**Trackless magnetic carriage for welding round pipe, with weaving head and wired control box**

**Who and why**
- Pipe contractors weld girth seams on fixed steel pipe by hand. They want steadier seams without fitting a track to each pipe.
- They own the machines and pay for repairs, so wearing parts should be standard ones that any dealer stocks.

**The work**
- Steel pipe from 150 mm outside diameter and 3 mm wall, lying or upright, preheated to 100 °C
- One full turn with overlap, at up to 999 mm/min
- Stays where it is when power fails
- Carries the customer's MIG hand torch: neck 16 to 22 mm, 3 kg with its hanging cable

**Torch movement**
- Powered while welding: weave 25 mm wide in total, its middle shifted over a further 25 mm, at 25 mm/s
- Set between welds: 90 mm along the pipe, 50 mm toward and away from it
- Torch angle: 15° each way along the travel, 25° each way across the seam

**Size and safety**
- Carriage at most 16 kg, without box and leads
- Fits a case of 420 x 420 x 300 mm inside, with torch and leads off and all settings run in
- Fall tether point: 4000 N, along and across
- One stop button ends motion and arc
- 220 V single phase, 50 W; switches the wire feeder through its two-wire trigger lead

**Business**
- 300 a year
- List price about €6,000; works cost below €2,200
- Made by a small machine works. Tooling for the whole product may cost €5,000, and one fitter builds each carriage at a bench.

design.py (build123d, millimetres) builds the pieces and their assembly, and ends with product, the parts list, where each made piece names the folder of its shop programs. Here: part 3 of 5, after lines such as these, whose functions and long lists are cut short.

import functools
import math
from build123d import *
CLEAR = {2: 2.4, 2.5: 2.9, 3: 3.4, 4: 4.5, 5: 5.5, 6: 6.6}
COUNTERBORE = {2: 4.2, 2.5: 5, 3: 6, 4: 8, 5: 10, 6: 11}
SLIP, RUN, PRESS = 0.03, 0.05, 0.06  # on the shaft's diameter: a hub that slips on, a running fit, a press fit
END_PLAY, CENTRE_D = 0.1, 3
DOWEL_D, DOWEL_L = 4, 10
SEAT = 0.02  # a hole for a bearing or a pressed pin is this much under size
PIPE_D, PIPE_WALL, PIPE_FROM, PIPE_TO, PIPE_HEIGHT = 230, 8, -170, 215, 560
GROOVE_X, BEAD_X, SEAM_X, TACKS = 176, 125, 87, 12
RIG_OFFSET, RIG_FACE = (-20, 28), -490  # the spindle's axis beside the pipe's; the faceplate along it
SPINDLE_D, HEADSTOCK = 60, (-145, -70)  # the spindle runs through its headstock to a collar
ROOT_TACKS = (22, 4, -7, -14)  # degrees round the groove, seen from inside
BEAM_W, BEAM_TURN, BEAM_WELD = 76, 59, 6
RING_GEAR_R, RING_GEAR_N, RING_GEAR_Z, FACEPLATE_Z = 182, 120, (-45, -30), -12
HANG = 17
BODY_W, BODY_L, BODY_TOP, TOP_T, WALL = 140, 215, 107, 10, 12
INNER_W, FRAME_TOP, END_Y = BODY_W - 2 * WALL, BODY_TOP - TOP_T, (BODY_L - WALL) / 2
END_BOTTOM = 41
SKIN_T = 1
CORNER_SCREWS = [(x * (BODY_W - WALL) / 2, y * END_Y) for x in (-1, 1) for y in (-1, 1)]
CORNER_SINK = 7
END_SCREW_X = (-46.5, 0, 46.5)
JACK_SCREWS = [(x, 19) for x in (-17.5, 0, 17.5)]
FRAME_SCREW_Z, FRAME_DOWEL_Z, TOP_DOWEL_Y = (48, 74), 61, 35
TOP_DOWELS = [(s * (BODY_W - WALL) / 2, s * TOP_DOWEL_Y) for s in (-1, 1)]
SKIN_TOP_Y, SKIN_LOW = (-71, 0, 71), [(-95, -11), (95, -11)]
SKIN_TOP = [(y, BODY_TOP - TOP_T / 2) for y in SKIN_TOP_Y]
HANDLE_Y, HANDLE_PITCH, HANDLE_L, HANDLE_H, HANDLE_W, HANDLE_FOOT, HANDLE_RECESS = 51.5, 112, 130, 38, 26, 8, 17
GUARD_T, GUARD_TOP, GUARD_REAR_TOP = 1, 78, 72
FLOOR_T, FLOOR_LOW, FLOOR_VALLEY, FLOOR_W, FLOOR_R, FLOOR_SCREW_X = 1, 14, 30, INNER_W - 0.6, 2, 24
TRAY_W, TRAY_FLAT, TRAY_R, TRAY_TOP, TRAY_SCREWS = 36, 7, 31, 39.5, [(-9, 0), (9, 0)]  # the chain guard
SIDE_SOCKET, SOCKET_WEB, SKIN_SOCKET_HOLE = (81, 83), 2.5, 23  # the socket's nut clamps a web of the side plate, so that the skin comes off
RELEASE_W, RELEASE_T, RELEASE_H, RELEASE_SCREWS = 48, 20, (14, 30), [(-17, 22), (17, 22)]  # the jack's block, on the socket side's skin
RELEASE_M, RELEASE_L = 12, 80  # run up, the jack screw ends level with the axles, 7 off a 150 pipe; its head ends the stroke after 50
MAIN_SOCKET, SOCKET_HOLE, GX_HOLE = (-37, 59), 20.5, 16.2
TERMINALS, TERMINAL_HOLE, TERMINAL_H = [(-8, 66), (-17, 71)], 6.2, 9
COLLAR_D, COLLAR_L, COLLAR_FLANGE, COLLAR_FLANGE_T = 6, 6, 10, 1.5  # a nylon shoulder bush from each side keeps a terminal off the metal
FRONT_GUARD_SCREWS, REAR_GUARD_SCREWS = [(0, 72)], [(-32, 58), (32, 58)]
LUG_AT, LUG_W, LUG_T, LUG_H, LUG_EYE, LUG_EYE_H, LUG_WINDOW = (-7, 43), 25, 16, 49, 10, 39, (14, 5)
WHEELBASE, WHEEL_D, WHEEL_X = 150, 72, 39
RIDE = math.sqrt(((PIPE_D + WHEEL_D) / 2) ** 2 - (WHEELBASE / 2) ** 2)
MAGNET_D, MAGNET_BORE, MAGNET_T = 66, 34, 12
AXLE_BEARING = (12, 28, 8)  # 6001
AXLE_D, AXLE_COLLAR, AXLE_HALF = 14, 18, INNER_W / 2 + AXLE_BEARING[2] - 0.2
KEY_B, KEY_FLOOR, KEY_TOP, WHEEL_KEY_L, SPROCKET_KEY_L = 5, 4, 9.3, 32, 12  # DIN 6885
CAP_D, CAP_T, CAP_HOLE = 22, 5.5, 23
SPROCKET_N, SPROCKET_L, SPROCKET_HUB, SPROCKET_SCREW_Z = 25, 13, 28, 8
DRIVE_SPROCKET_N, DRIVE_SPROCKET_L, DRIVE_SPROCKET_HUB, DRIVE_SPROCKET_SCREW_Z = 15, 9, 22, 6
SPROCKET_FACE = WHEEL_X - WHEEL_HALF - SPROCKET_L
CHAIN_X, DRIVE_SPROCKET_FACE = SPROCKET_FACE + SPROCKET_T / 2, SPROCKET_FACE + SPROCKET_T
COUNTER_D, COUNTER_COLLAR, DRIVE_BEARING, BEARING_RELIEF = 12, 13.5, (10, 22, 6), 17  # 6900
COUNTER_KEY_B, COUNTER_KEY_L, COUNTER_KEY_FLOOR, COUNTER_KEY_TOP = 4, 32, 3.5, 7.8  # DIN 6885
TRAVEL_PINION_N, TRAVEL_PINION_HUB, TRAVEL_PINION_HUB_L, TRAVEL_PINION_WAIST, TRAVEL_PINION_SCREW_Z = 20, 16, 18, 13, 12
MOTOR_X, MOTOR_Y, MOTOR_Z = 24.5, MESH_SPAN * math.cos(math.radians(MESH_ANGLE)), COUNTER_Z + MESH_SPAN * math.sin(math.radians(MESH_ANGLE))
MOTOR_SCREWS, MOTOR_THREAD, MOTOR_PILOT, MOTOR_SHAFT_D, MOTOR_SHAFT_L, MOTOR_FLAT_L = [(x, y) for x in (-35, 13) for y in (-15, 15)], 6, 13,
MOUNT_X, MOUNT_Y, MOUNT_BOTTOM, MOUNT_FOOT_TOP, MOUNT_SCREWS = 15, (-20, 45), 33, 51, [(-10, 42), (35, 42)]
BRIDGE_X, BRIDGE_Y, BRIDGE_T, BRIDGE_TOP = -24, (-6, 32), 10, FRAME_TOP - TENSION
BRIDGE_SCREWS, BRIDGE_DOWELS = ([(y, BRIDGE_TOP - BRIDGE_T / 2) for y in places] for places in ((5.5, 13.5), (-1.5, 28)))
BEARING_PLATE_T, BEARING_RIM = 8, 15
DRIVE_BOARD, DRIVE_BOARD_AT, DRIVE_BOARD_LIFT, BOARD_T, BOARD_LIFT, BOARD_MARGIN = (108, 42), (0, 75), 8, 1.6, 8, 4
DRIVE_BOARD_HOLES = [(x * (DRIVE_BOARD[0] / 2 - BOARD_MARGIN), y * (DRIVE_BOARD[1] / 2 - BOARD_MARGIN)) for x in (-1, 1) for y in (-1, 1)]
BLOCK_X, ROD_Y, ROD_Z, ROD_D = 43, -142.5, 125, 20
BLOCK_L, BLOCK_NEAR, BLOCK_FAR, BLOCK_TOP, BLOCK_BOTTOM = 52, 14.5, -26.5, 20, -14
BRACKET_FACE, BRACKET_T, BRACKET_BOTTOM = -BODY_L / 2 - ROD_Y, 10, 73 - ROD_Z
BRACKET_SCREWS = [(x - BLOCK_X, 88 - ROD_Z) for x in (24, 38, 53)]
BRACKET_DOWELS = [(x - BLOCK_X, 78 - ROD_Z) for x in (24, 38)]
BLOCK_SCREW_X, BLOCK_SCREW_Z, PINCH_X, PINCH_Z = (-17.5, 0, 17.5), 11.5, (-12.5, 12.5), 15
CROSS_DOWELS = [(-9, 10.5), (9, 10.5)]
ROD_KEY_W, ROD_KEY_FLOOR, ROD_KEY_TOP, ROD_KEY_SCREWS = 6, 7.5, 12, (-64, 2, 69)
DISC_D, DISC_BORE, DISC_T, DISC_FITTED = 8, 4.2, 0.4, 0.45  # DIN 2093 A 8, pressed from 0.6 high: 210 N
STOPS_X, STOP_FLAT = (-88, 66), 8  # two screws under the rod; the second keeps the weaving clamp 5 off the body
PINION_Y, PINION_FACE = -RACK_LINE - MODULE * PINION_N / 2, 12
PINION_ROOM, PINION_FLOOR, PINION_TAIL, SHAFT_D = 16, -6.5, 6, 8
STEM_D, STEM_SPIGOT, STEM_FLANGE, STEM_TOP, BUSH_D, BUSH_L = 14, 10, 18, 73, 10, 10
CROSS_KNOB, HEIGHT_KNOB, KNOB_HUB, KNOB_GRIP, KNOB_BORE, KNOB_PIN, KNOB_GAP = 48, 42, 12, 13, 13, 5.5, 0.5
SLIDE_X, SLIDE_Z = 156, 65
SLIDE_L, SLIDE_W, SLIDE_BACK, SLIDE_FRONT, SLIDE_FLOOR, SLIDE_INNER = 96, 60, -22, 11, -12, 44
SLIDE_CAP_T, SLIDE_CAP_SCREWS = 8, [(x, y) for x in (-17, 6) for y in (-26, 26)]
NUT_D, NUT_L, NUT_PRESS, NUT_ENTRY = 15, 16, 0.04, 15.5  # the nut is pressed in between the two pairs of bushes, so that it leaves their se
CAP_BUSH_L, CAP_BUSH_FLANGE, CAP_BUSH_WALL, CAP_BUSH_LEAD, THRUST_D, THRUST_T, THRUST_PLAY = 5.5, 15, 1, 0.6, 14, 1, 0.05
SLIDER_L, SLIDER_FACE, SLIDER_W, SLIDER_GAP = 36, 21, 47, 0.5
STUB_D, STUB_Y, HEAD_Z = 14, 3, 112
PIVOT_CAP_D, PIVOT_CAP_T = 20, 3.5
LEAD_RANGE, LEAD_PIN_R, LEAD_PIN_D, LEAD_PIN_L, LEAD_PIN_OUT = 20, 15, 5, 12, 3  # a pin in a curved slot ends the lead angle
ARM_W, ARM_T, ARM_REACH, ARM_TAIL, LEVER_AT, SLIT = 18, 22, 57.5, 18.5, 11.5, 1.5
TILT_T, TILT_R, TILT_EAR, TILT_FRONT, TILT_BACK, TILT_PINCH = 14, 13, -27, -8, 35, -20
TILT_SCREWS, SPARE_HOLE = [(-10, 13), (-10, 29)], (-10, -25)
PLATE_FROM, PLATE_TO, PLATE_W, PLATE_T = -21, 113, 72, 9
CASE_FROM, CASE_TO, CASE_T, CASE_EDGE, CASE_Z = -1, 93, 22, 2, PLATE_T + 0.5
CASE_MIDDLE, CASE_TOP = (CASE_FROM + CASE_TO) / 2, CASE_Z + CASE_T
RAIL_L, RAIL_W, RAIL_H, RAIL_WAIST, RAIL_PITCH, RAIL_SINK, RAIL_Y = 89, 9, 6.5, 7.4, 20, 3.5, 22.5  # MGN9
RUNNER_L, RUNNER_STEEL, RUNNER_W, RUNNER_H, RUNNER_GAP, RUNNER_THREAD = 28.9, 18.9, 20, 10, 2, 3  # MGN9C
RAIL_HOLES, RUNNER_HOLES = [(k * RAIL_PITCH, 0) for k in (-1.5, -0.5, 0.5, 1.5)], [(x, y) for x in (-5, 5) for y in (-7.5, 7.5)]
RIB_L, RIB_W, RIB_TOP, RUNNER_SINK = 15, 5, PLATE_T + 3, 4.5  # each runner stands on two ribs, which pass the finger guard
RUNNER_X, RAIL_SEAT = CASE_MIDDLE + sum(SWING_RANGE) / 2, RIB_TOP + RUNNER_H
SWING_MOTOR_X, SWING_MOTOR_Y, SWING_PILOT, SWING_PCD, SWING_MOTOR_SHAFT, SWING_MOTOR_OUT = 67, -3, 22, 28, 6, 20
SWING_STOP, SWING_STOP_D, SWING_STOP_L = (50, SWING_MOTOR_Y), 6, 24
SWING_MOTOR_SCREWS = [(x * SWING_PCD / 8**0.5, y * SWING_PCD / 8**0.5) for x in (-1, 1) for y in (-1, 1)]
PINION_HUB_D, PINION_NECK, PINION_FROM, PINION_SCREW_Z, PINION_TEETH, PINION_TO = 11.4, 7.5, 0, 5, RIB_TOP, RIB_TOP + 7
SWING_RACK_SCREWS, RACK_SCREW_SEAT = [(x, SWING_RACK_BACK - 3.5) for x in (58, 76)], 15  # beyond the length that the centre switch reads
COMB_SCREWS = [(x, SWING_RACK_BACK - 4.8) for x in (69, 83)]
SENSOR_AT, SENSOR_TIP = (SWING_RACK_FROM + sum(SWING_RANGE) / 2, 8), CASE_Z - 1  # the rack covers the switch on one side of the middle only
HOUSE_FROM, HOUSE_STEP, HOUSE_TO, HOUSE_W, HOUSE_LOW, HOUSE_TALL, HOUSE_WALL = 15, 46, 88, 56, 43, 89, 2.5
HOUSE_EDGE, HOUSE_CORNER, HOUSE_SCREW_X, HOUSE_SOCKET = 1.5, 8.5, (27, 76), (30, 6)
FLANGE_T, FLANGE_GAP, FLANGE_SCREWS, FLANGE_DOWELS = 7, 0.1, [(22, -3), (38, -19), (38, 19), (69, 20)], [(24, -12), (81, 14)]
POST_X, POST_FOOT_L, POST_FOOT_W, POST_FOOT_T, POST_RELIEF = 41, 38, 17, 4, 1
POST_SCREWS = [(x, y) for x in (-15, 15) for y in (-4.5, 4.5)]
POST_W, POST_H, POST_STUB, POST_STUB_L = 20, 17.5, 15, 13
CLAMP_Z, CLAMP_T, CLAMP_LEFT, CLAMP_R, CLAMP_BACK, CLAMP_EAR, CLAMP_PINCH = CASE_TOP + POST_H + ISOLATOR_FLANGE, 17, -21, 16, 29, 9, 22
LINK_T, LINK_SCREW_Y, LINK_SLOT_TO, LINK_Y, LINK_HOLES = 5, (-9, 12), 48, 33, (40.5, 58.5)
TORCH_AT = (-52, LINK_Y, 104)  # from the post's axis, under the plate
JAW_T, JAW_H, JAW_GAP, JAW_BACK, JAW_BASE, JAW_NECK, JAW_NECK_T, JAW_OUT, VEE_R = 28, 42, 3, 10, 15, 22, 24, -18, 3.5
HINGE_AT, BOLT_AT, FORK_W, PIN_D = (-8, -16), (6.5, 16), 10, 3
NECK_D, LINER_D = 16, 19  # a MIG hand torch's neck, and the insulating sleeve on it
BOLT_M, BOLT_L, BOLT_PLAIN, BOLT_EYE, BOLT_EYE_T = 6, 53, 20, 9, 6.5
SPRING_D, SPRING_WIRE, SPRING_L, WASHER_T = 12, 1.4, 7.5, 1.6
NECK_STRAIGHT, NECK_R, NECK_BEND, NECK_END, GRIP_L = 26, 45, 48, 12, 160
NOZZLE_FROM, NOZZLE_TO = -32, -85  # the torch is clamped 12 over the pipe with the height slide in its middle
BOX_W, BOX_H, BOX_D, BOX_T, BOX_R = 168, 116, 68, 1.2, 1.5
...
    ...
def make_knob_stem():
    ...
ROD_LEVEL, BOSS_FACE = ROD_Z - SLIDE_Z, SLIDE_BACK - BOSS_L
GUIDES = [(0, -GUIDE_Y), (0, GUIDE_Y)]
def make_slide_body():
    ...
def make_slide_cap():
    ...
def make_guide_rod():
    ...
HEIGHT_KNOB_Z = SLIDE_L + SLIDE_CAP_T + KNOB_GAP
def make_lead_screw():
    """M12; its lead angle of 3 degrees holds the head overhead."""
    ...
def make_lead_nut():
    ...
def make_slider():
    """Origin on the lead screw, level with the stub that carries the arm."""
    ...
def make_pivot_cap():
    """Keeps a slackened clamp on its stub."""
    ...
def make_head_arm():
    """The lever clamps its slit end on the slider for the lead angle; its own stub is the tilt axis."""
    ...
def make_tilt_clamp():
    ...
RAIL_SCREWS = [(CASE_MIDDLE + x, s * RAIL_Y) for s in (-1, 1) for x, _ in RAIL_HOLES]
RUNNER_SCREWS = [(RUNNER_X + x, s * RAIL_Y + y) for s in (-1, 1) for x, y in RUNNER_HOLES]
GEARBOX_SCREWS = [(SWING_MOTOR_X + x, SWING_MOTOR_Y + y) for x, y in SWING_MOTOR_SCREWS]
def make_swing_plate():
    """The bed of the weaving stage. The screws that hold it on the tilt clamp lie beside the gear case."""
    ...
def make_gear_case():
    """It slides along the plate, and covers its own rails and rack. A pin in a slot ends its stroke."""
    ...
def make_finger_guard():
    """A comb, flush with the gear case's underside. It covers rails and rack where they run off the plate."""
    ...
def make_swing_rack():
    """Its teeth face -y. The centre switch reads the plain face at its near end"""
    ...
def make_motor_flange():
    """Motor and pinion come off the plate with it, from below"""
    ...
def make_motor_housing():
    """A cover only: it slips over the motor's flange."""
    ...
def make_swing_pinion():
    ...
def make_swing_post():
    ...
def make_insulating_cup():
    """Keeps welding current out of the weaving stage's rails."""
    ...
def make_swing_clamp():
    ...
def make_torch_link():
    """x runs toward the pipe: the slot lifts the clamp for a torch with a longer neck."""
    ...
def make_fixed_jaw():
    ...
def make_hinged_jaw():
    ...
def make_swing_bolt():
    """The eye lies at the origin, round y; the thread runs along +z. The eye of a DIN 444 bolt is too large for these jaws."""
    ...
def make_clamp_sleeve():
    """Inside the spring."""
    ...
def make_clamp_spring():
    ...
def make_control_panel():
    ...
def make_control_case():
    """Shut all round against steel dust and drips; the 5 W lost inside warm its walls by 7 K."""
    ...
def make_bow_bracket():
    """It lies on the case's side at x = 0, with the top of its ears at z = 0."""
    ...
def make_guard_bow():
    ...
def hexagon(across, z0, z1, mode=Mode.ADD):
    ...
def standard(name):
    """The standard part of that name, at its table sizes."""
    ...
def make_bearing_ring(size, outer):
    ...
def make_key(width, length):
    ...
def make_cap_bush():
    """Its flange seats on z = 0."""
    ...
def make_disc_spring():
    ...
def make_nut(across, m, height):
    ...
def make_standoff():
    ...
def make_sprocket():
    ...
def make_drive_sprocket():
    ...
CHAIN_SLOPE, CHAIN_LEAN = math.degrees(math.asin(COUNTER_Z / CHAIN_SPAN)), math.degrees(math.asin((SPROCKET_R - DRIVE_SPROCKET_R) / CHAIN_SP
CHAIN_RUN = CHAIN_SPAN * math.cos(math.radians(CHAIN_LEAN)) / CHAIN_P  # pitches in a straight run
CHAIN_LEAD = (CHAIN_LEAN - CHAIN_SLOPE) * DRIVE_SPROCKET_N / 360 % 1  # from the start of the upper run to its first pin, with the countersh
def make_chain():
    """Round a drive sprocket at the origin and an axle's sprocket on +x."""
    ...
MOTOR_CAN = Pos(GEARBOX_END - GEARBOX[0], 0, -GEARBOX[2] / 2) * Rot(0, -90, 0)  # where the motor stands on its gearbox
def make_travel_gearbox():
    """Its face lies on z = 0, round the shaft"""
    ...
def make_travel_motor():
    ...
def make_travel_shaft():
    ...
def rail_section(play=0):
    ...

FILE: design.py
def make_rail():
    """Its underside lies on z = 0"""
    with BuildPart() as rail:
        extrude(rail_section(), amount=RAIL_L / 2, both=True)
        holes(level(RAIL_HOLES, RAIL_H), Z, 3.5, RAIL_H)
        holes(level(RAIL_HOLES, RAIL_H), Z, COUNTERBORE[3], RAIL_SINK)
    return rail.part


def make_runner():
    """The ball carriage on a rail"""
    with BuildPart() as runner:
        block(-RUNNER_STEEL / 2, RUNNER_STEEL / 2, -RUNNER_W / 2, RUNNER_W / 2, RUNNER_GAP, RUNNER_H)
        block(-RUNNER_L / 2, RUNNER_L / 2, 0.3 - RUNNER_W / 2, RUNNER_W / 2 - 0.3, RUNNER_GAP, RUNNER_H - 0.4)  # end caps
        extrude(rail_section(0.1), amount=RUNNER_L / 2, both=True, mode=CUT)
        holes(level(RUNNER_HOLES, RUNNER_H), Z, 3, RUNNER_THREAD)
    return runner.part


def make_swing_motor():
    with BuildPart() as motor:
        with BuildSketch(Plane.XY.offset(-36)) as stack:
            Rectangle(35.2, 35.2)
            chamfer(stack.vertices(), 4)
        extrude(amount=-34)
        rod(36, -36, 0)
        rod(SWING_PILOT - RUN, 0, 2)
        holes([(0, 0, 2)], Z, SWING_MOTOR_SHAFT, 14)
        holes(level(SWING_MOTOR_SCREWS, 0), Z, 3, 8)
    return motor.part


def make_swing_motor_shaft():
    with BuildPart() as shaft:
        rod(SWING_MOTOR_SHAFT - SLIP, -11.8, SWING_MOTOR_OUT)
        block(SWING_MOTOR_SHAFT / 2 - 0.5, SWING_MOTOR_SHAFT, -3, 3, 4, SWING_MOTOR_OUT, CUT)
    return shaft.part


def make_centre_switch():
    with BuildPart() as switch:
        rod(5, -22, 0)
        rod(3.6, -25, -22)
    return switch.part


def make_handle():
    half, bar = HANDLE_L / 2, 47
    with BuildPart() as handle:
        with BuildSketch(Plane.XZ) as side:
            Polygon((-half, 0), (half, 0), (half, HANDLE_FOOT), (bar, HANDLE_H), (-bar, HANDLE_H), (-half, HANDLE_FOOT), align=None)
            Polygon((-45, 0), (45, 0), (42, HANDLE_H - 10), (-42, HANDLE_H - 10), align=None, mode=CUT)
            fillet(side.vertices().filter_by_position(Axis.Y, HANDLE_FOOT + 1, HANDLE_H), 3)
        extrude(amount=HANDLE_W / 2, both=True)
        with BuildSketch(Plane.YZ) as end:
            Polygon((-HANDLE_W / 2, 0), (HANDLE_W / 2, 0), (10.5, HANDLE_H), (-10.5, HANDLE_H), align=None)
            fillet(end.vertices().group_by(Axis.Y)[-1], 2)
        extrude(amount=half, both=True, mode=Mode.INTERSECT)
        screws = [(s * HANDLE_PITCH / 2, 0, HANDLE_H) for s in (-1, 1)]
        holes(screws, Z, CLEAR[6], HANDLE_H)
        for s in (-1, 1):
            block(s * (HANDLE_PITCH / 2 - 7.5), s * half, -HANDLE_RECESS / 2, HANDLE_RECESS / 2, HANDLE_FOOT, HANDLE_H, CUT)
    return handle.part


def make_star_knob(d):
    top = KNOB_HUB + KNOB_GRIP
    with BuildPart() as knob:
        with BuildSketch(Plane.XY.offset(KNOB_HUB)) as star:
            Circle(d / 2)
            with PolarLocations(0.76 * d, 5, start_angle=46):
                Circle(0.35 * d, mode=CUT)
            fillet(star.vertices(), 0.1 * d)
        extrude(amount=KNOB_GRIP)
        fillet(knob.faces().sort_by(Axis.Z)[-1].edges(), 0.06 * d)
        turned(solid([(8.5, 0), (8.5, KNOB_HUB - 3), (13, KNOB_HUB)]))
        holes([(0, 0, 0)], -Z, SHAFT_D, KNOB_BORE)
        holes([(9, 0, KNOB_PIN)], X, PIN_D, 18)
        holes([(0, 0, top)], Z, 16, 1.5)
    return knob.part


def make_disc(d, thickness):
    with BuildPart() as disc:
        rod(d, 0, thickness)
    return disc.part


def make_clamping_lever():
    with BuildPart() as lever:
        turned(solid([(3, -20), (3, 0), (5.5, 0), (5.5, 4), (7.5, 4), (7.5, 20), (6, 25)]))
        with BuildSketch(Plane.YZ.offset(3)):
            with Locations((0, 17.5)):
                RectangleRounded(12, 11, 2)
        with BuildSketch(Plane.YZ.offset(60)):
            with Locations((0, 27)):
                RectangleRounded(8.5, 6, 2)
        loft()
        holes([(0, 0, 25)], Z, 8.5, 2)
        rod(7.5, 23, 25.5)
        hexagon(3, 23, 25.5, CUT)
    return lever.part


def make_clamp_knob():
    with BuildPart() as knob:
        with BuildSketch(Plane.XY.offset(6)):
            Circle(18)
            with PolarLocations(22.8, 8):
                Circle(6, mode=CUT)
        extrude(amount=8)
        turned(solid([(9, 0), (10, 6)]))
        with PolarLocations(10, 4):
            Box(3, 1.5, 6, align=OVER)
        rod(BOLT_M, 0, 14, mode=CUT)
    return knob.part


def make_torch_neck():
    with BuildPart() as neck:
        with BuildLine(Plane.YZ) as path:
            Line((0, NOZZLE_FROM), (0, NECK_STRAIGHT))
            bend = JernArc((0, NECK_STRAIGHT), (0, 1), NECK_R, NECK_BEND)
            PolarLine(bend @ 1, NECK_END, 90 + NECK_BEND)
        with BuildSketch(Plane.XY.offset(NOZZLE_FROM)):
            Circle(NECK_D / 2)
        sweep(path=path.line)
        Cylinder(LINER_D / 2, JAW_T)
    return neck.part


def make_torch_nozzle():
    with BuildPart() as nozzle:
        turned([(0, NOZZLE_FROM), (7.9, NOZZLE_FROM), (7.9, NOZZLE_TO + 12), (6.5, NOZZLE_TO), (5.5, NOZZLE_TO), (5.5, NOZZLE_TO + 14), (3, NOZZLE_TO + 14), (2, NOZZLE_TO), (0, NOZZLE_TO)])
    return nozzle.part


GRIP_SECTIONS = [(0, 25, 24), (10, 33, 34), (32, 36, 40), (58, 31, 34), (100, 32, 35), (142, 31, 32), (152, 33, 34), (GRIP_L, 25, 25)]  # along, wide, deep


def make_torch_grip():
    """Two shells with a seam between them, ribbed on each flank and screwed together at both ends."""
    with BuildPart() as grip:
        for z, wide, deep in GRIP_SECTIONS:
            with BuildSketch(Plane.XY.offset(z)):
                RectangleRounded(wide, deep, 0.42 * min(wide, deep))
        loft()
        with BuildSketch(Plane.YZ):
            for s in (-1, 1):
                Polygon(*[(s * y, z) for y, z in [(25, 0), (25, GRIP_L), *[(deep / 2 - 1.2, z) for z, _, deep in GRIP_SECTIONS[::-1]]]][::s], align=None)
        extrude(amount=0.25, both=True, mode=CUT)
        with Locations(*[Pos(s * 16.3, 2, z) * Rot(40, 0, 0) for s in (-1, 1) for z in range(86, 137, 5)]):
            Box(4, 20, 1.4, mode=CUT)
        for s in (-1, 1):
            with BuildSketch(Plane.YZ.offset(s * 14)):  # the boss for the trigger's pivot
                with Locations((8, 24)):
                    Ellipse(5, 8)
            extrude(amount=s * 4.5)
            holes([(s * 20, y, z) for y, z in ((8, 24), (-4, 30))], X * s, 5, 4.5)
            holes([(s * 20, y, z) for y, z in ((7, 6), (10, 150))], X * s, 5, 10)
    return grip.part


def make_round_socket(flange, behind):
    """A WS20 panel socket; its flange lies on z = 0."""
    with BuildPart() as socket:
        turned(solid([(5, -behind - 3), (5, -behind), (10, -behind), (10, 0), (flange / 2, 0), (flange / 2, 2), (flange / 2 - 1, 3), (12, 3), (12, 8), (9, 8), (9, 16)]))
        holes([(0, 0, 16)], Z, 14, 10)
        block(-1, 1, 6, 8, 8, 16, CUT)  # keyway
    return socket.part


def make_plug_ring(outer, m, length):
    with BuildPart() as collar:
        with BuildSketch():
            Circle(outer / 2)
            with PolarLocations(outer / 2 + 0.7, 12):
                Circle(1.2, mode=CUT)
        extrude(amount=length)
        rod(m, 0, length - 2, mode=CUT)
    return collar.part

MAIN_BOOT = [(12, 0), (13.5, 2), (13.5, 13), (13, 14), (14, 16), (13, 18), (14, 20), (13, 22), (14, 24), (13.5, 26), (7.5, 34), (6.5, 46), (8, 48), (8, 49)]
MAINS_BOOT = [(9.5, 0), (10, 2), (10, 20), (7, 26), (7, 28), (6, 29), (6.8, 31), (5.8, 33), (6.5, 35), (5.5, 38)]
GX_BOOT = [(7.5, 0), (7.8, 1), (7.8, 17), (6, 20), (6, 22), (5.2, 23), (5.8, 25), (5, 26), (5.6, 28), (4.8, 31)]


def make_boot(profile):
    with BuildPart() as boot:
        turned(solid(profile))
    return boot.part


def make_dust_cap():
    """The socket's cap hangs on a strap from a loop round its neck."""
    with BuildPart() as cap:
        add(ring(28, 23.3, 1.5))
        block(-3, 3, 13, 21, 0, 1.5)
        with Locations(Pos(0, 25.5, 9) * Rot(-38, 0, 0)):
            Cylinder(13.5, 7)
            with Locations((0, 0, -1.5)):
                Cylinder(10, 4, mode=CUT)
        block(-3, 3, 19, 34, 0, 1.5)
    return cap.part


def make_gx_socket():
    """A GX16 socket goes in from behind; its flange bears at z = 0."""
    with BuildPart() as socket:
        turned(solid([(4.5, -11), (4.5, -7.5), (8, -7.5), (8, -2.5), (9.5, -2.5), (9.5, 0), (8, 0), (8, 11.5)]))
        holes([(0, 0, 11.5)], Z, 13.2, 10)
        block(-1.1, 1.1, 6, 7.2, 2, 11.5, CUT)  # keyway
    return socket.part


TERMINAL_STUD = 20


def make_terminal():
    """Its origin lies on the guard's face, under the flange of its outer bush."""
    with BuildPart() as terminal:
        turned(solid([(1.2, -TERMINAL_STUD - 3), (1.2, -TERMINAL_STUD), (2, -TERMINAL_STUD), (2, COLLAR_FLANGE_T), (4.25, COLLAR_FLANGE_T), (4.25, TERMINAL_H)]))
        holes([(0, 0, TERMINAL_H)], Z, 4, 5)
    return terminal.part


def make_terminal_bush():
    """Its flange lies on z = 0"""
    with BuildPart() as bush:
        rod(COLLAR_FLANGE, 0, COLLAR_FLANGE_T)
        rod(COLLAR_D, -COLLAR_L, 0)
        rod(4.1, -COLLAR_L, COLLAR_FLANGE_T, mode=CUT)
    return bush.part


def make_terminal_cap():
    with BuildPart() as cap:
        turned(solid([(2, -5), (2, 0), (3.5, 0), (3.5, 4)]))
    return cap.part


def make_rotary_control(body, depth, bush):
    """A potentiometer or rotary switch; its shoulder bears behind the panel at z = 0."""
    with BuildPart() as control:
        turned(solid([(body / 2, -depth), (body / 2, 0), (bush / 2, 0), (bush / 2, 7), (3, 7), (3, 15)]))
        block(-4, 4, 1.5, 4, 7.5, 15, CUT)
        block(-6, 6, -1, 1, -depth - 3, -depth)  # lugs
    return control.part


def d_bore():
    """A knob's grip on a 6 mm D shaft."""
    with BuildSketch(mode=Mode.PRIVATE) as bore:
        Circle(3 - SEAT)
        with Locations((0, 3.5)):
            Rectangle(8, 4, mode=CUT)
    return bore.sketch


def make_control_knob():
    with BuildPart() as knob:
        turned(solid([(10, 0), (10, 3), (8.5, 6), (7.5, 16), (6.8, 17)]))
        with PolarLocations(10, 7):
            with Locations((0, 0, 5)):
                Cylinder(2.6, 12, align=OVER, mode=CUT)
        holes([(0, 0, 17)], Z, 10, 0.6)
        block(-0.4, 0.4, 5.4, 8, 16.4, 17, CUT)  # pointer
        holes([(0, 0, 0)], -Z, 13, 5)
        extrude(d_bore(), amount=13, mode=CUT)
        holes([(0, 0, 0)], -Z, 6, 5.4)
    return knob.part


def make_mode_knob():
    """A plain drum, which stands over its switch's nut."""
    with BuildPart() as knob:
        turned(solid([(8, 0), (8, 16), (7, 17)]))
        block(-0.4, 0.4, 4, 8, 16.4, 17, CUT)  # pointer
        holes([(0, 0, 0)], -Z, 12, 4)
        extrude(d_bore(), amount=11.5, mode=CUT)
    return knob.part


def make_toggle():
    with BuildPart() as toggle:
        Box(*TOGGLE_BODY, align=UNDER)
        with Locations((0, 0, -TOGGLE_BODY[2])):
            with GridLocations(*TOGGLE_LUGS, 2, 3):
                Box(4.8, 0.8, 5, align=UNDER)
        turned(solid([(6, 0), (6, 7), (1.8, 7), (2.3, 22)]))
    return toggle.part


def make_toggle_boot():
    with BuildPart() as boot:
        turned([(6, 0), (10.5, 0), (10.5, 3), (9.5, 6), (6.5, 8.5), (3.5, 10), (3.2, 21), (2, 23), (0, 23), (0, 21), (2.4, 21), (2.4, 6.5), (6, 6.5)])
    return boot.part


def make_switch_boot():
    """Pushed over the back of the power switch"""
    wide, long, deep = TOGGLE_BODY
    with BuildPart() as boot:
        block(-wide / 2 - 1, wide / 2 + 1, -long / 2 - 1, long / 2 + 1, -deep - 8, 5 - deep)
        Box(wide * BOOT_FIT, long * BOOT_FIT, deep + 7, align=UNDER, mode=CUT)
        holes([(s * TOGGLE_LUGS[0] / 2, y, -deep - 8) for s in (-1, 1) for y in (-TOGGLE_LUGS[1], 0)], -Z, 3, 1)
    return boot.part


def make_push_button():
    with BuildPart() as button:
        turned(solid([(3, -21), (3, -17), (6, -17), (6, 0), (8.5, 0), (8.5, 8), (7, 11)]))
        holes([(0, 0, 11)], Z, 10, 4)
    return button.part


def make_display():
    with BuildPart() as display:
        Box(DISPLAY_W - 0.3, DISPLAY_H - 0.3, BOX_T, align=OVER)
        Box(DISPLAY_W + 4, DISPLAY_H + 2, 10, align=UNDER)
        with BuildSketch(Plane.XY.offset(BOX_T)):  # three figures of seven bars
            with GridLocations(7.5, 0, 3, 1):
                Rectangle(5, 9.5)
                with Locations((0, -2.15), (0, 2.15)):
                    Rectangle(3, 3.3, mode=CUT)
        extrude(amount=-0.3, mode=CUT)
    return display.part


def make_fuse_holder():
    with BuildPart() as holder:
        turned(solid([(2, -30), (2, -25), (6, -25), (6, 0), (7.5, 0), (7.5, 4), (5.5, 4), (5.5, 12), (4.5, 13)]))
        block(-4, 4, -0.6, 0.6, 12, 13, CUT)
        with Locations((0, 0, 5)):
            with PolarLocations(5.9, 12):  # the cap's flutes
                Cylinder(0.8, 8, align=OVER, mode=CUT)
    return holder.part


def make_fuse_boot():
    """Pushed over both terminals of the fuse holder."""
    with BuildPart() as boot:
        rod(14, -33, -14)
        block(-9, 0, -3, 3, -33, -18)
        rod(12 * BOOT_FIT, -32, -14, mode=CUT)
        block(-9, 0, -2, 2, -32, -19, CUT)
    return boot.part


def make_wire_saddle():
    """Its adhesive foot lies on z = 0"""
    with BuildPart() as saddle:
        Box(12, 12, 1.5, align=OVER)
        Box(3, SADDLE_EYE + 2.4, SADDLE_H + SADDLE_EYE / 2 + 1.2, align=OVER)
        with BuildSketch(Plane.YZ):
            with Locations((0, SADDLE_H)):
                RectangleRounded(SADDLE_EYE, SADDLE_EYE, 1)
        extrude(amount=2, both=True, mode=CUT)
    return saddle.part


SUPPLY_TERMINALS = [(SUPPLY[0] / 2 - 8.5, 9.5 * k - 33.25, 19.5) for k in range(5)]  # L, N, earth, minus, plus


def make_supply():
    length, width, height = SUPPLY
    with BuildPart() as supply:
        block(-length / 2, length / 2 - 17, -width / 2, width / 2, 0, height)
        Box(length, width, 4, align=OVER)
        block(length / 2 - 17, length / 2 - 2, -39, 10, 0, 17)
        with Locations(*SUPPLY_TERMINALS):
            Cylinder(3.3, 2.5, align=UNDER)
        with Locations((-8.5, 0, height)):
            with GridLocations(8, 8, 8, 8):
                Cylinder(2.5, 1, align=UNDER, mode=CUT)
        holes(level(SUPPLY_HOLES, 0), -Z, 3, SUPPLY_THREAD)
    return supply.part


def make_earth_tag():
    with BuildPart() as tag:
        add(ring(8, 4.3, 1))
        block(-11, -3, -2, 2, 0, 1)
        block(-17, -9, -2.5, 2.5, 0, 5)
    return tag.part


def make_pot_magnet():
    with BuildPart() as magnet:
        rod(FOOT_D, -FOOT_T, 0)
        holes([(0, 0, 0)], Z, 4, FOOT_THREAD)
    return magnet.part


def make_mains_plug():
    with BuildPart() as plug:
        turned(solid([(5, 0), (7, 16), (18, 24), (18, 46)]))
        with Locations((-9.5, 0, 46), (9.5, 0, 46)):
            Cylinder(2.4, 19, align=OVER)
    return plug.part


# ================================================================ the pipe and the rig that holds it
def make_pipe():
    r, bore = PIPE_D / 2, PIPE_D / 2 - PIPE_WALL
    with BuildPart() as pipe:
        turned([(0, PIPE_FROM), (r, PIPE_FROM), (r, SEAM_X - 1), (r - 1, SEAM_X), (r, SEAM_X + 1), (r, BEAD_X - 6), (r + 1.5, BEAD_X - 2), (r + 1.5, BEAD_X + 2), (r, BEAD_X + 6), (r, GROOVE_X - 6), (bore + 2, GROOVE_X), (r, GROOVE_X + 6),
                (r, PIPE_TO - 3), (r - 3, PIPE_TO), (bore, PIPE_TO), (bore, PIPE_FROM + PIPE_WALL), (0, PIPE_FROM + PIPE_WALL)])
        with Locations((0, 0, SEAM_X)):
            with PolarLocations(r - 2, TACKS):
                Sphere(4)
        with Locations(*level([polar(bore + 2, angle) for angle in ROOT_TACKS], GROOVE_X)):
            Sphere(5)
    return pipe.part


def make_rig_spindle():
    with BuildPart() as spindle:
        with BuildSketch():
            RectangleRounded(BEAM_W, BEAM_W, 5)
        extrude(amount=PIPE_FROM - RIG_FACE)
        with BuildSketch():
            RectangleRounded(BEAM_W + 2 * BEAM_WELD, BEAM_W + 2 * BEAM_WELD, 5 + BEAM_WELD)
        extrude(amount=BEAM_WELD, taper=40)
        (back, front), (gear_back, gear_front) = HEADSTOCK, RING_GEAR_Z
        turned(solid([(40, back - 10), (40, back), (SPINDLE_D / 2, back), (SPINDLE_D / 2, front), (60, front), (60, gear_back), (RING_GEAR_R, gear_back), (RING_GEAR_R, gear_front),
                      (162, gear_front), (162, FACEPLATE_Z), (116, FACEPLATE_Z), (116, 0)]))
        with BuildSketch(Plane.XY.offset(gear_back)):
            with PolarLocations(RING_GEAR_R, RING_GEAR_N):
                Polygon((-6, -1), (1, -3.6), (1, 3.6), (-6, 1), align=None)
        extrude(amount=gear_front - gear_back, mode=CUT)
        holes(level([polar(154, 12 + 20 * k) for k in range(18) if k % 3], FACEPLATE_Z), Z, 5, 10)
        holes([(*polar(142, 192), FACEPLATE_Z)], Z, 13, 18)  # the sixth screw's place
        for radius, z, size, angles in ((142, FACEPLATE_Z, 20, (-108, -48, 12, 72, 132)), (100, 0, 13, (40, 130, 220, 310))):
            with BuildSketch(Plane.XY.offset(z)):
                with Locations(*[polar(radius, angle) for angle in angles]):
                    Circle(size / 2)
                    RegularPolygon(size / 4, 6, major_radius=False, mode=CUT)
            extrude(amount=0.8 * size)
    return spindle.part


def make_rig_stand():
    with BuildPart() as stand:
        back, front = (RIG_FACE + x for x in HEADSTOCK)
        block(back, front, -70, 150, PIPE_HEIGHT - 60, PIPE_HEIGHT + 110)
        holes([(front, RIG_OFFSET[0], PIPE_HEIGHT + RIG_OFFSET[1])], X, SPINDLE_D, front - back)
        block(back, RIG_FACE - 60, 130, 230, 0, PIPE_HEIGHT + 165)
        block(RIG_FACE - 170, RIG_FACE + 160, -130, 250, 0, 12)
    return stand.part


# ================================================================ where everything stands
def frame(origin, x, z):
    return Plane(origin, x_dir=x, z_dir=z).location


def on(place, points, out=Z):
    return [place * Plane(p, z_dir=out).location for p in points]


def each(places, step):
    return [p * step for p in places]


def many(shape, places):
    return [p * shape for p in places]


def point(place, x=0, y=0, z=0):
    return (place * Pos(x, y, z)).position


def way(place, direction):
    return point(place, *direction) - place.position


ORIGIN, FLIP = (0, 0, 0), Rot(180, 0, 0)
AXIS = Pos(0, 0, PIPE_HEIGHT)
CAR = AXIS * Rot(90 + HANG, 0, 0) * Pos(0, 0, RIDE)
TOP = CAR * Pos(0, 0, BODY_TOP)
SIDES = [CAR * Rot(0, 0, turn) * frame((INNER_W / 2, 0, 0), Y, X) for turn in (0, 180)]
FRONT, REAR = CAR * frame((0, BODY_L / 2, 0), -X, Y), CAR * frame((0, -BODY_L / 2, 0), X, -Y)
LUG, MAIN_PORT = FRONT * Pos(*LUG_AT), FRONT * Pos(*MAIN_SOCKET, GUARD_T)
RELEASE = SIDES[1] * Pos(0, 0, WALL + SKIN_T)
BOARD = SIDES[1] * Pos(*DRIVE_BOARD_AT, -DRIVE_BOARD_LIFT) * FLIP
HANDLES = [TOP * Pos(0, y, 0) for y in (HANDLE_Y, -HANDLE_Y)]
HANDLE_SCREWS = [(s * HANDLE_PITCH / 2, 0, HANDLE_FOOT) for s in (-1, 1)]

ENDS = [CAR, CAR * Rot(0, 0, 180)]  # the rear axle and its chain are the front ones, turned
COUNTER, MOTOR, BEARING_PLATE = CAR * frame((0, *COUNTER_AT), Z, X), CAR * frame((MOTOR_X, *MOTOR_AT), Y, -X), CAR * frame((BRIDGE_X, 0, 0), Y, X)
DRIVE_BEARINGS = [COUNTER * Pos(0, 0, MOUNT_X), *on(BEARING_PLATE, level([COUNTER_AT, MOTOR_AT], 0), -Z)]
DRIVE_SPROCKETS = [COUNTER * Rot(turn, 0, 0) * Pos(0, 0, -DRIVE_SPROCKET_FACE) for turn in (180, 0)]
CHAINS = each(ENDS, frame((CHAIN_X, *COUNTER_AT), Y, X) * Rot(0, 0, -CHAIN_SLOPE))
AXLE_AT = each(ENDS, frame((0, WHEELBASE / 2, 0), Y, X) * Rot(0, 0, 90 + CHAIN_LEAN - CHAIN_SLOPE + (CHAIN_RUN - CHAIN_LEAD) % 1 * 360 / SPROCKET_N))
WHEELS = [axle * Pos(0, 0, z) for axle in AXLE_AT for z in (WHEEL_X, -WHEEL_X)]
DISCS = [wheel * Rot(turn, 0, 0) * Pos(0, 0, MAGNET_T / 2) for wheel in WHEELS for turn in (0, 180)]
SPROCKETS = each(AXLE_AT, Pos(0, 0, SPROCKET_FACE))
BEARINGS = [side * Pos(s * y, 0, 0) for side, s in zip(SIDES, (1, -1)) for y in (WHEELBASE / 2, -WHEELBASE / 2)]  # front and rear, right then left
AXLE_CAPS = each(BEARINGS, Pos(0, 0, AXLE_BEARING[2]))

CROSS = CAR * Pos(BLOCK_X, ROD_Y, ROD_Z)
ROD, PINION = CROSS * frame(ORIGIN, -Z, X), CROSS * Pos(0, PINION_Y, 0)
HEIGHT, SLIDER = CAR * Pos(SLIDE_X, ROD_Y, SLIDE_Z), CAR * Pos(SLIDE_X, ROD_Y, HEAD_Z)
SLIDE_CAPS = [HEIGHT * FLIP, HEIGHT * Pos(0, 0, SLIDE_L)]
KNOBS = [PINION * Pos(0, 0, CROSS_KNOB_Z), HEIGHT * Pos(0, 0, HEIGHT_KNOB_Z)]
HEAD = SLIDER * Pos(SLIDER_FACE + ARM_W / 2, STUB_Y + ARM_REACH, 0) * Rot(-90, 0, 0)
PIVOTS = [SLIDER * frame((SLIDER_FACE + ARM_W + END_PLAY, STUB_Y, 0), Y, X), HEAD * Pos(0, 0, END_PLAY)]
SWING, SWING_ROTOR = HEAD * Pos(POST_X, 0, 0), HEAD * Pos(SWING_MOTOR_X, SWING_MOTOR_Y, 0)
SWING_MOTOR, SENSOR = SWING_ROTOR * Pos(0, 0, -FLANGE_T), HEAD * Pos(*SENSOR_AT)
RAILS, RUNNERS = ([HEAD * Pos(x, s * RAIL_Y, RAIL_SEAT) * FLIP for s in (-1, 1)] for x in (CASE_MIDDLE, RUNNER_X))
POST, CLAMP = SWING * Pos(0, 0, CASE_TOP), SWING * Pos(0, 0, CLAMP_Z)
LINK = CLAMP * frame((CLAMP_LEFT - LINK_T, 0, CLAMP_T / 2), Y, X)
TORCH = SWING * Pos(*TORCH_AT) * Rot(90, 0, 0)
BOLT, BOLT_SEAT = TORCH * frame((*BOLT_AT, 0), -Y, -X), BOLT_AT[0] - JAW_OUT
GRIP = TORCH * Pos(0, -NECK_R, NECK_STRAIGHT) * Rot(NECK_BEND, 0, 0) * Pos(0, NECK_R, NECK_END)
GX_PORTS = [SIDES[1] * Pos(*SIDE_SOCKET, WALL - SOCKET_WEB), HEAD * Pos(*HOUSE_SOCKET, HOUSE_WALL - HOUSE_LOW) * FLIP]
GX_RING, GX_RING_L, PLUG_RING, PLUG_RING_L, JAW_WASHER_T = 5.5, 8, 8, 10, 1.2

BEAM = AXIS * Pos(0, *RIG_OFFSET) * Rot(BEAM_TURN, 0, 0)
BOX = BEAM * Pos(*BOX_AT, BEAM_W / 2 + FOOT_T) * Rot(0, 0, BOX_SKEW)
FACE, BEHIND = BOX * Pos(0, 0, BOX_D), BOX * Pos(0, 0, BOX_D - BOX_T)
BOX_PORTS = [BOX * frame((x, -BOX_H / 2, SOCKET_Z), X, -Y) for x in (CONTROL_X, MAINS_X)]
FUSE = BOX * frame((FUSE_AT[0], -BOX_H / 2, FUSE_AT[1]), X, -Y)
BOX_HANDLE = BOX * frame((0, BOX_H / 2, BOX_HANDLE_Z), X, Y)
BOX_SIDES = [BOX, BOX * Rot(0, 0, 180)]
SUPPLY_PLACE, CONTROLLER = BOX * Pos(*SUPPLY_AT, BOX_T + SUPPLY_LIFT), BOX * Pos(*CONTROL_BOARD_AT, BOARD_LIFT)
PANEL_FIXINGS = on(FACE, level(PANEL_SCREWS, 0)) + [p for s in (-1, 1) for p in on(BOX, [(x, s * BOX_H / 2, WALL_SCREW_Z) for x in WALL_SCREW_X], Y * s)]
EAR_FIXINGS = [p for side in BOX_SIDES for p in on(side, [(BOX_W / 2 + EAR_T, y, EAR_SCREW_Z) for y in EAR_SCREW_Y], X)]
EARTHS = [*[BOX * Pos(*stud) for stud in EARTH_STUDS], BOX * frame((PANEL_STUD[0], BOX_H / 2, PANEL_STUD[1]), X, -Y)]
WALL_PLUG = frame((-560, -330, 18), Z, -Y)

if __name__ == "__main__":
    assembly = Compound(children=[
        # the rig
        Location() * make_rig_stand(),  # Rig stand-1
        BEAM * frame((RIG_FACE, 0, 0), Y, X) * make_rig_spindle(),  # Rig spindle-1
        AXIS * frame(ORIGIN, Y, X) * make_pipe(),  # Pipe-1
        # the body
        TOP * make_top_plate(),  # Top plate-1
        *many(make_side_plate(), SIDES),  # Side plate
        FRONT * make_front_plate(),  # Front plate-1
        REAR * make_rear_plate(),  # Rear plate-1
        SIDES[0] * Pos(0, 0, WALL) * make_torch_side_skin(),  # Torch side skin-1
        SIDES[1] * Pos(0, 0, WALL) * make_socket_side_skin(),  # Socket side skin-1
        RELEASE * make_release_block(),  # Release block-1
        RELEASE * frame((0, RELEASE_L, RELEASE_T / 2), X, Y) * make_release_screw(),  # Release screw-1
        FRONT * make_front_guard(),  # Front guard-1
        REAR * make_rear_guard(),  # Rear guard-1
        CAR * make_floor(),  # Floor-1
        *many(standard("Floor nut"), on(CAR, level(TRAY_SCREWS, FLOOR_LOW + FLOOR_T))),  # Floor nut
        CAR * make_chain_guard(),  # Chain guard-1
        *many(standard("Chain guard screw"), on(CAR, level(TRAY_SCREWS, FLOOR_LOW - FLOOR_T), -Z)),  # Chain guard screw
        LUG * make_tether_lug(),  # Tether lug-1
        *many(make_handle(), [*HANDLES, BOX_HANDLE]),  # Handle
        *many(standard("Handle screw"), [p for handle in (*HANDLES, BOX_HANDLE) for p in on(handle, HANDLE_SCREWS)]),  # Handle screw
        *many(standard("Corner screw"), on(TOP, level(CORNER_SCREWS, -CORNER_SINK))),  # Corner screw
        *many(standard("Cover screw"), on(TOP, [(x, y, -sunk(4)) for y in (-END_Y, END_Y) for x in END_SCREW_X])),  # Cover screw
        *many(standard("Jack screw"), on(TOP, level(JACK_SCREWS, -sunk(4)))),  # Jack screw
        *many(standard("Frame screw"), [p for side in SIDES for p in on(side, [(y, z, WALL) for y in (-END_Y, END_Y) for z in FRAME_SCREW_Z])]),  # Frame screw
        *many(standard("Dowel"), [p for side in SIDES for p in on(side, [(y, FRAME_DOWEL_Z, -DOWEL_L / 2) for y in (-END_Y, END_Y)])]),  # Dowel
        *many(standard("Dowel"), on(CAR, level(TOP_DOWELS, FRAME_TOP - DOWEL_L / 2))),  # Dowel
        *many(standard("Skin screw"), [p for side in SIDES for p in on(side, level(SKIN_TOP, WALL + SKIN_T))]),  # Skin screw
        *many(standard("Lobe screw"), [p for side in SIDES for p in on(side, level(SKIN_LOW, WALL + SKIN_T))]),  # Lobe screw
        *many(standard("Floor screw"), on(CAR, level(FLOOR_SCREWS, END_BOTTOM - FLOOR_T), -Z)),  # Floor screw
        *many(standard("Guard washer"), on(FRONT, level(FRONT_GUARD_SCREWS, GUARD_T)) + on(REAR, level(REAR_GUARD_SCREWS, GUARD_T))),  # Guard washer
        *many(standard("Guard screw"), on(FRONT, level(FRONT_GUARD_SCREWS, GUARD_T + 0.8)) + on(REAR, level(REAR_GUARD_SCREWS, GUARD_T + 0.8))),  # Guard screw
        *many(standard("Lug screw"), on(FRONT, level(LUG_HOLES, -WALL), -Z)),  # Lug screw
        MAIN_PORT * make_round_socket(34, WALL + 5),  # Carriage socket-1
        *many(make_terminal(), on(FRONT, level(TERMINALS, GUARD_T))),  # Trigger terminal
        *many(make_terminal_cap(), on(FRONT, level(TERMINALS, GUARD_T + TERMINAL_H))),  # Terminal cap
        *many(make_terminal_bush(), on(FRONT, level(TERMINALS, GUARD_T)) + on(FRONT, level(TERMINALS, -WALL), -Z)),  # Terminal bush
        *many(standard("Terminal nut"), on(FRONT, level(TERMINALS, -WALL - COLLAR_FLANGE_T), -Z)),  # Terminal nut
        BOARD * make_drive_board(),  # Drive board-1
        *many(make_standoff(), on(BOARD, level(DRIVE_BOARD_HOLES, -DRIVE_BOARD_LIFT))),  # Drive standoff
        *many(standard("Standoff screw"), on(BOARD, level(DRIVE_BOARD_HOLES, -DRIVE_BOARD_LIFT - WALL), -Z)),  # Standoff screw
        *many(standard("Board screw"), on(BOARD, level(DRIVE_BOARD_HOLES, BOARD_T)) + on(CONTROLLER, level(CONTROL_BOARD_HOLES, BOARD_T))),  # Board screw
        # wheels and travel drive
        *many(make_axle(), AXLE_AT),  # Axle
        *many(make_pole_disc(), DISCS),  # Pole disc
        *many(ring(MAGNET_D, MAGNET_BORE, MAGNET_T), each(WHEELS, Pos(0, 0, -MAGNET_T / 2))),  # Ring magnet
        *many(make_magnet_sleeve(), each(WHEELS, Pos(0, 0, -SLEEVE_L / 2))),  # Magnet sleeve
        *many(make_key(KEY_B, WHEEL_KEY_L), each(WHEELS, frame((KEY_FLOOR, 0, 0), Z, X))),  # Wheel key
        *many(make_key(KEY_B, SPROCKET_KEY_L), each(AXLE_AT, frame((KEY_FLOOR, 0, AXLE_KEYS[1][0]), Z, X))),  # Sprocket key
        *many(make_sprocket(), SPROCKETS),  # Sprocket
        *many(make_drive_sprocket(), DRIVE_SPROCKETS),  # Drive sprocket
        *many(standard("Sprocket screw"), each(SPROCKETS, frame((0, (AXLE_D - SLIP) / 2 + 4, SPROCKET_SCREW_Z), Z, Y)) + each(DRIVE_SPROCKETS, frame((0, COUNTER_SEAT + 4, DRIVE_SPROCKET_SCREW_Z), Z, Y))),  # Sprocket screw
        *many(make_bearing_ring(AXLE_BEARING, True), BEARINGS),  # Axle bearing outer
        *many(make_bearing_ring(AXLE_BEARING, False), BEARINGS),  # Axle bearing inner
        *many(make_axle_cap(), AXLE_CAPS),  # Axle cap
        *many(standard("Axle screw"), each(AXLE_CAPS, Pos(0, 0, CAP_T))),  # Axle screw
        CAR * make_motor_bracket(),  # Motor bracket-1
        *many(standard("Washer"), on(SIDES[0], level(MOUNT_SCREWS, WALL - MOUNT_SINK)) + on(LINK, [(y, 0, 0) for y in LINK_SCREW_Y], -Z)),  # Washer
        *many(standard("Mount screw"), on(SIDES[0], level(MOUNT_SCREWS, WALL - MOUNT_SINK + 1))),  # Mount screw
        MOTOR * make_travel_gearbox(),  # Travel gearbox-1
        MOTOR * MOTOR_CAN * make_travel_motor(),  # Travel motor-1
        MOTOR * make_travel_shaft(),  # Travel shaft-1
        *many(standard("Motor screw"), on(MOTOR, level(MOTOR_SCREWS, MOTOR_X - MOUNT_X - sunk(4)))),  # Motor screw
        MOTOR * make_travel_pinion(),  # Travel pinion-1
        MOTOR * frame((TRAVEL_PINION_HUB / 2, 0, TRAVEL_PINION_SCREW_Z), Z, X) * standard("Hub screw"),  # Hub screw-1
        COUNTER * make_countershaft(),  # Countershaft-1
        COUNTER * frame((COUNTER_KEY_FLOOR, 0, COUNTER_KEY_Z), Z, X) * make_key(COUNTER_KEY_B, COUNTER_KEY_L),  # Countershaft key-1
        COUNTER * make_travel_gear(),  # Travel gear-1
        COUNTER * frame((0, COUNTER_SEAT + 4, GEAR_SCREW_Z), Z, Y) * standard("Gear screw"),  # Gear screw-1
        *many(make_bearing_ring(DRIVE_BEARING, True), DRIVE_BEARINGS),  # Drive bearing outer
        *many(make_bearing_ring(DRIVE_BEARING, False), DRIVE_BEARINGS),  # Drive bearing inner
        BEARING_PLATE * make_bearing_plate(),  # Bearing plate-1
        *many(standard("Dowel"), on(BEARING_PLATE, level(BRIDGE_DOWELS, -DOWEL_L / 2))),  # Dowel
        *many(standard("Bridge screw"), on(BEARING_PLATE, level(BRIDGE_SCREWS, -BEARING_PLATE_T), -Z)),  # Bridge screw
        CHAINS[0] * make_chain(),  # Front chain-1
        CHAINS[1] * make_chain(),  # Rear chain-1
        # cross slide
        CROSS * make_slide_bracket(),  # Slide bracket-1
        CROSS * make_cross_block(),  # Cross block-1
        *many(standard("Dowel"), on(CROSS, [(x, BRACKET_FACE - DOWEL_L / 2, z) for x, z in BRACKET_DOWELS] + [(x, BLOCK_NEAR - DOWEL_L / 2, z) for x, z in CROSS_DOWELS], Y)),  # Dowel
        *many(standard("Bracket screw"), on(CROSS, [(x, BLOCK_NEAR + sunk(5), z) for x, z in BRACKET_SCREWS], -Y) + on(RELEASE, level(RELEASE_SCREWS, RELEASE_T - sunk(5)))),  # Bracket screw
        *many(standard("Block screw"), on(CROSS, [(x, BLOCK_NEAR + BRACKET_T - sunk(4), BLOCK_SCREW_Z) for x in BLOCK_SCREW_X], Y)),  # Block screw
        *many(standard("Friction screw"), on(CROSS, [(x, BLOCK_FAR + sunk(4), PINCH_Z) for x in PINCH_X], -Y)),  # Friction screw

        *many(make_disc_spring(), on(CROSS, [(x, BLOCK_FAR + sunk(4) + DISC_FITTED, PINCH_Z) for x in PINCH_X], -Y)),  # Disc spring
        ROD * make_cross_rod(),  # Cross rod-1
        CROSS * make_rod_key(),  # Rod key-1
        *many(standard("Key screw"), on(CROSS, [(x, 0, ROD_KEY_TOP - sunk(2)) for x in ROD_KEY_SCREWS])),  # Key screw
        *many(standard("Stop screw"), on(ROD, [(ROD_D / 2 - 1, 0, z) for z in STOPS_X], X)),  # Stop screw
        PINION * make_cross_pinion(),  # Cross pinion-1
        PINION * make_knob_stem(),  # Knob stem-1
        PINION * Pos(0, 0, PINION_FLOOR) * FLIP * ring(PINION_TAIL + 2, PINION_TAIL, PINION_TAIL),  # Tail bush-1
        *many(ring(BUSH_D, SHAFT_D, BUSH_L), on(PINION, [(0, 0, BLOCK_TOP - STEM_SPIGOT), (0, 0, STEM_TOP - BUSH_L)]) + on(SLIDER, level(GUIDES, -SLIDER_L / 2) + level(GUIDES, SLIDER_L / 2 - BUSH_L))),  # Bush
        KNOBS[0] * make_star_knob(CROSS_KNOB),  # Cross knob-1
        KNOBS[1] * make_star_knob(HEIGHT_KNOB),  # Height knob-1
        *many(make_disc(16, 1.5), each(KNOBS, Pos(0, 0, KNOB_HUB + KNOB_GRIP - 1.5))),  # Knob cap
        *many(standard("Knob pin"), each(KNOBS, frame((-8, 0, KNOB_PIN), Z, X))),  # Knob pin
        # height slide
        HEIGHT * make_slide_body(),  # Slide body-1
        HEIGHT * frame((SLIDE_FLOOR - sunk(6), 0, ROD_LEVEL), Z, X) * standard("Rod screw"),  # Rod screw-1
        *many(make_slide_cap(), SLIDE_CAPS),  # Slide cap
        *many(make_cap_bush(), each(SLIDE_CAPS, Pos(0, 0, THRUST_T + CAP_BUSH_WALL) * FLIP)),  # Cap bush
        *many(ring(THRUST_D, SHAFT_D, THRUST_T), SLIDE_CAPS),  # Thrust ring
        *many(standard("Slide screw"), [p for cap in SLIDE_CAPS for p in on(cap, level(SLIDE_CAP_SCREWS, SLIDE_CAP_T - sunk(3)))]),  # Slide screw
        *many(make_guide_rod(), on(HEIGHT, level(GUIDES, 0))),  # Guide rod
        HEIGHT * make_lead_screw(),  # Lead screw-1
        SLIDER * make_slider(),  # Slider-1
        SLIDER * Pos(0, 0, -NUT_L / 2) * make_lead_nut(),  # Lead nut-1
        SLIDER * frame((SLIDER_FACE + LEAD_PIN_OUT, STUB_Y + LEAD_PIN_R, 0), Z, -X) * standard("Lead pin"),  # Lead pin-1
        # head
        HEAD * make_head_arm(),  # Head arm-1
        HEAD * frame((0, -ARM_T / 2, -ARM_REACH - LEVER_AT), -Z, -Y) * make_clamping_lever(),  # Clamping lever-1
        *many(make_pivot_cap(), PIVOTS),  # Pivot cap
        *many(standard("Pivot screw"), each(PIVOTS, Pos(0, 0, PIVOT_CAP_T))),  # Pivot screw
        HEAD * make_tilt_clamp(),  # Tilt clamp-1
        HEAD * frame((TILT_PINCH, TILT_FRONT, -TILT_T / 2), X, -Y) * standard("Tilt screw"),  # Tilt screw-1
        HEAD * make_swing_plate(),  # Swing plate-1
        *many(standard("Plate screw"), on(HEAD, level(TILT_SCREWS, PLATE_T))),  # Plate screw
        HEAD * Pos(*SWING_STOP) * standard("Stop pin"),  # Stop pin-1
        HEAD * make_gear_case(),  # Gear case-1
        *many(make_rail(), RAILS),  # Rail
        *many(standard("Rail screw"), on(HEAD, level(RAIL_SCREWS, RAIL_SEAT - RAIL_H + RAIL_SINK), -Z)),  # Rail screw
        *many(make_runner(), RUNNERS),  # Runner
        *many(standard("Runner screw"), on(HEAD, level(RUNNER_SCREWS, RUNNER_SINK), -Z)),  # Runner screw
        HEAD * make_swing_rack(),  # Swing rack-1
        *many(standard("Rack screw"), on(HEAD, level(SWING_RACK_SCREWS, RACK_SCREW_SEAT), -Z)),  # Rack screw
        HEAD * Pos(0, 0, CASE_Z) * make_finger_guard(),  # Finger guard-1
        *many(standard("Finger guard screw"), on(HEAD, level(COMB_SCREWS, CASE_Z), -Z)),  # Finger guard screw
        HEAD * make_motor_flange(),  # Motor flange-1
        *many(standard("Flange screw"), on(HEAD, level(FLANGE_SCREWS, -FLANGE_T), -Z)),  # Flange screw
        *many(standard("Dowel"), on(HEAD, level(FLANGE_DOWELS, -DOWEL_L / 2))),  # Dowel
        HEAD * make_motor_housing(),  # Motor housing-1
        *many(standard("Housing screw"), [p for s in (-1, 1) for p in on(HEAD, [(x, s * HOUSE_W / 2, -FLANGE_T / 2) for x in HOUSE_SCREW_X], Y * s)]),  # Housing screw
        SWING_MOTOR * make_swing_motor(),  # Swing motor-1
        SWING_MOTOR * make_swing_motor_shaft(),  # Swing motor shaft-1
        *many(standard("Gearbox screw"), on(HEAD, level(GEARBOX_SCREWS, 0))),  # Gearbox screw
        SWING_ROTOR * make_swing_pinion(),  # Swing pinion-1
        SWING_ROTOR * frame((SWING_MOTOR_SHAFT / 2 + 2.5, 0, PINION_SCREW_Z), Z, X) * standard("Pinion screw"),  # Pinion screw-1
        SENSOR * Pos(0, 0, SENSOR_TIP) * make_centre_switch(),  # Centre switch-1
        SENSOR * FLIP * standard("Sensor nut"),  # Sensor nut-1
        POST * make_swing_post(),  # Swing post-1
        *many(standard("Post screw"), on(POST, level(POST_SCREWS, POST_FOOT_T))),  # Post screw
        POST * Pos(0, 0, POST_H) * make_insulating_cup(),  # Insulating cup-1
        CLAMP * make_swing_clamp(),  # Swing clamp-1
        CLAMP * frame((CLAMP_EAR, CLAMP_PINCH, CLAMP_T / 2), Z, X) * standard("Pinch screw"),  # Pinch screw-1
        LINK * make_torch_link(),  # Torch link-1
        *many(standard("Link screw"), on(LINK, [(y, 0, -1) for y in LINK_SCREW_Y], -Z)),  # Link screw
        *many(ring(15, 5.3, JAW_WASHER_T), on(LINK, [(LINK_Y, y, LINK_T) for y in LINK_HOLES])),  # Jaw washer
        *many(standard("Jaw screw"), on(LINK, [(LINK_Y, y, LINK_T + JAW_WASHER_T) for y in LINK_HOLES])),  # Jaw screw
        TORCH * make_fixed_jaw(),  # Fixed jaw-1
        TORCH * make_hinged_jaw(),  # Hinged jaw-1
        *many(standard("Jaw pin"), on(TORCH, level([HINGE_AT, BOLT_AT], -JAW_T / 2))),  # Jaw pin
        BOLT * make_swing_bolt(),  # Swing bolt-1
        BOLT * Pos(0, 0, BOLT_SEAT) * ring(18, 6.4, WASHER_T),  # Bolt washer-1
        BOLT * Pos(0, 0, BOLT_SEAT + WASHER_T) * make_clamp_sleeve(),  # Clamp sleeve-1
        BOLT * Pos(0, 0, BOLT_SEAT + WASHER_T) * make_clamp_spring(),  # Clamp spring-1
        BOLT * Pos(0, 0, BOLT_SEAT + WASHER_T + SPRING_L) * make_clamp_knob(),  # Clamp knob-1
        TORCH * make_torch_neck(),  # Torch neck-1
        TORCH * make_torch_nozzle(),  # Torch nozzle-1
        GRIP * make_torch_grip(),  # Torch grip-1
        # sockets and plugs
        *many(make_gx_socket(), GX_PORTS),  # Swing socket
        *many(make_nut(19, 16, 3), [GX_PORTS[0] * Pos(0, 0, SOCKET_WEB), GX_PORTS[1] * Pos(0, 0, HOUSE_WALL)]),  # Swing socket nut
        *many(make_plug_ring(18.5, 16, GX_RING_L), each(GX_PORTS, Pos(0, 0, GX_RING))),  # Swing plug ring
        *many(make_boot(GX_BOOT), each(GX_PORTS, Pos(0, 0, GX_RING + GX_RING_L))),  # Swing plug
        BOX_PORTS[0] * make_round_socket(34, 6),  # Control socket-1
        BOX_PORTS[1] * make_round_socket(30, 6),  # Mains socket-1
        *many(make_nut(24, 20, 3), [FRONT * Pos(*MAIN_SOCKET, -WALL) * FLIP, *each(BOX_PORTS, Pos(0, 0, -BOX_T) * FLIP)]),  # Socket nut
        *many(make_dust_cap(), [MAIN_PORT * Pos(0, 0, 3) * Rot(0, 0, -12), BOX_PORTS[0] * Pos(0, 0, 3) * Rot(0, 0, 20)]),  # Dust cap
        *many(make_plug_ring(22, 18, PLUG_RING_L), each([MAIN_PORT, BOX_PORTS[0]], Pos(0, 0, PLUG_RING))),  # Control plug ring
        *many(make_boot(MAIN_BOOT), each([MAIN_PORT, BOX_PORTS[0]], Pos(0, 0, PLUG_RING + PLUG_RING_L))),  # Control plug
        BOX_PORTS[1] * Pos(0, 0, PLUG_RING) * make_plug_ring(22, 18, PLUG_RING_L),  # Mains connector ring-1
        BOX_PORTS[1] * Pos(0, 0, PLUG_RING + PLUG_RING_L) * make_boot(MAINS_BOOT),  # Mains connector-1
        WALL_PLUG * make_mains_plug(),  # Mains plug-1
        # control box
        BOX * make_control_case(),  # Control case-1
        BOX * make_control_panel(),  # Control panel-1
        *many(standard("Panel screw"), PANEL_FIXINGS + EAR_FIXINGS),  # Panel screw
        *many(standard("Clinch nut"), each(PANEL_FIXINGS, Pos(0, 0, -2 * BOX_T) * FLIP) + each(EAR_FIXINGS, Pos(0, 0, -EAR_T - BOX_T) * FLIP)),  # Clinch nut
        *many(make_bow_bracket(), each(BOX_SIDES, Pos(BOX_W / 2, 0, BOW_Z))),  # Bow bracket
        *many(make_guard_bow(), each(BOX_SIDES, Pos(BOW_X, 0, BOW_Z))),  # Guard bow
        *many(standard("Bow screw"), [p for side in BOX_SIDES for p in on(side, [(BOW_X, s * BOW_PITCH / 2, BOW_Z - EAR_T) for s in (-1, 1)], -Z)]),  # Bow screw
        *many(standard("Handle nut"), on(BOX_HANDLE, [(x, y, -BOX_T) for x, y, _ in HANDLE_SCREWS], -Z)),  # Handle nut
        *many(make_pot_magnet(), on(BOX, level(FEET, 0))),  # Pot magnet
        *many(standard("Foot screw"), on(BOX, level(FEET, BOX_T))),  # Foot screw
        *many(standard("Box nut"), each(EARTHS, Pos(0, 0, BOX_T + 1.5))),  # Box nut
        *many(standard("Earth stud"), EARTHS),  # Earth stud
        *many(ring(8, 4.3, 0.5), each(EARTHS, Pos(0, 0, BOX_T))),  # Toothed washer
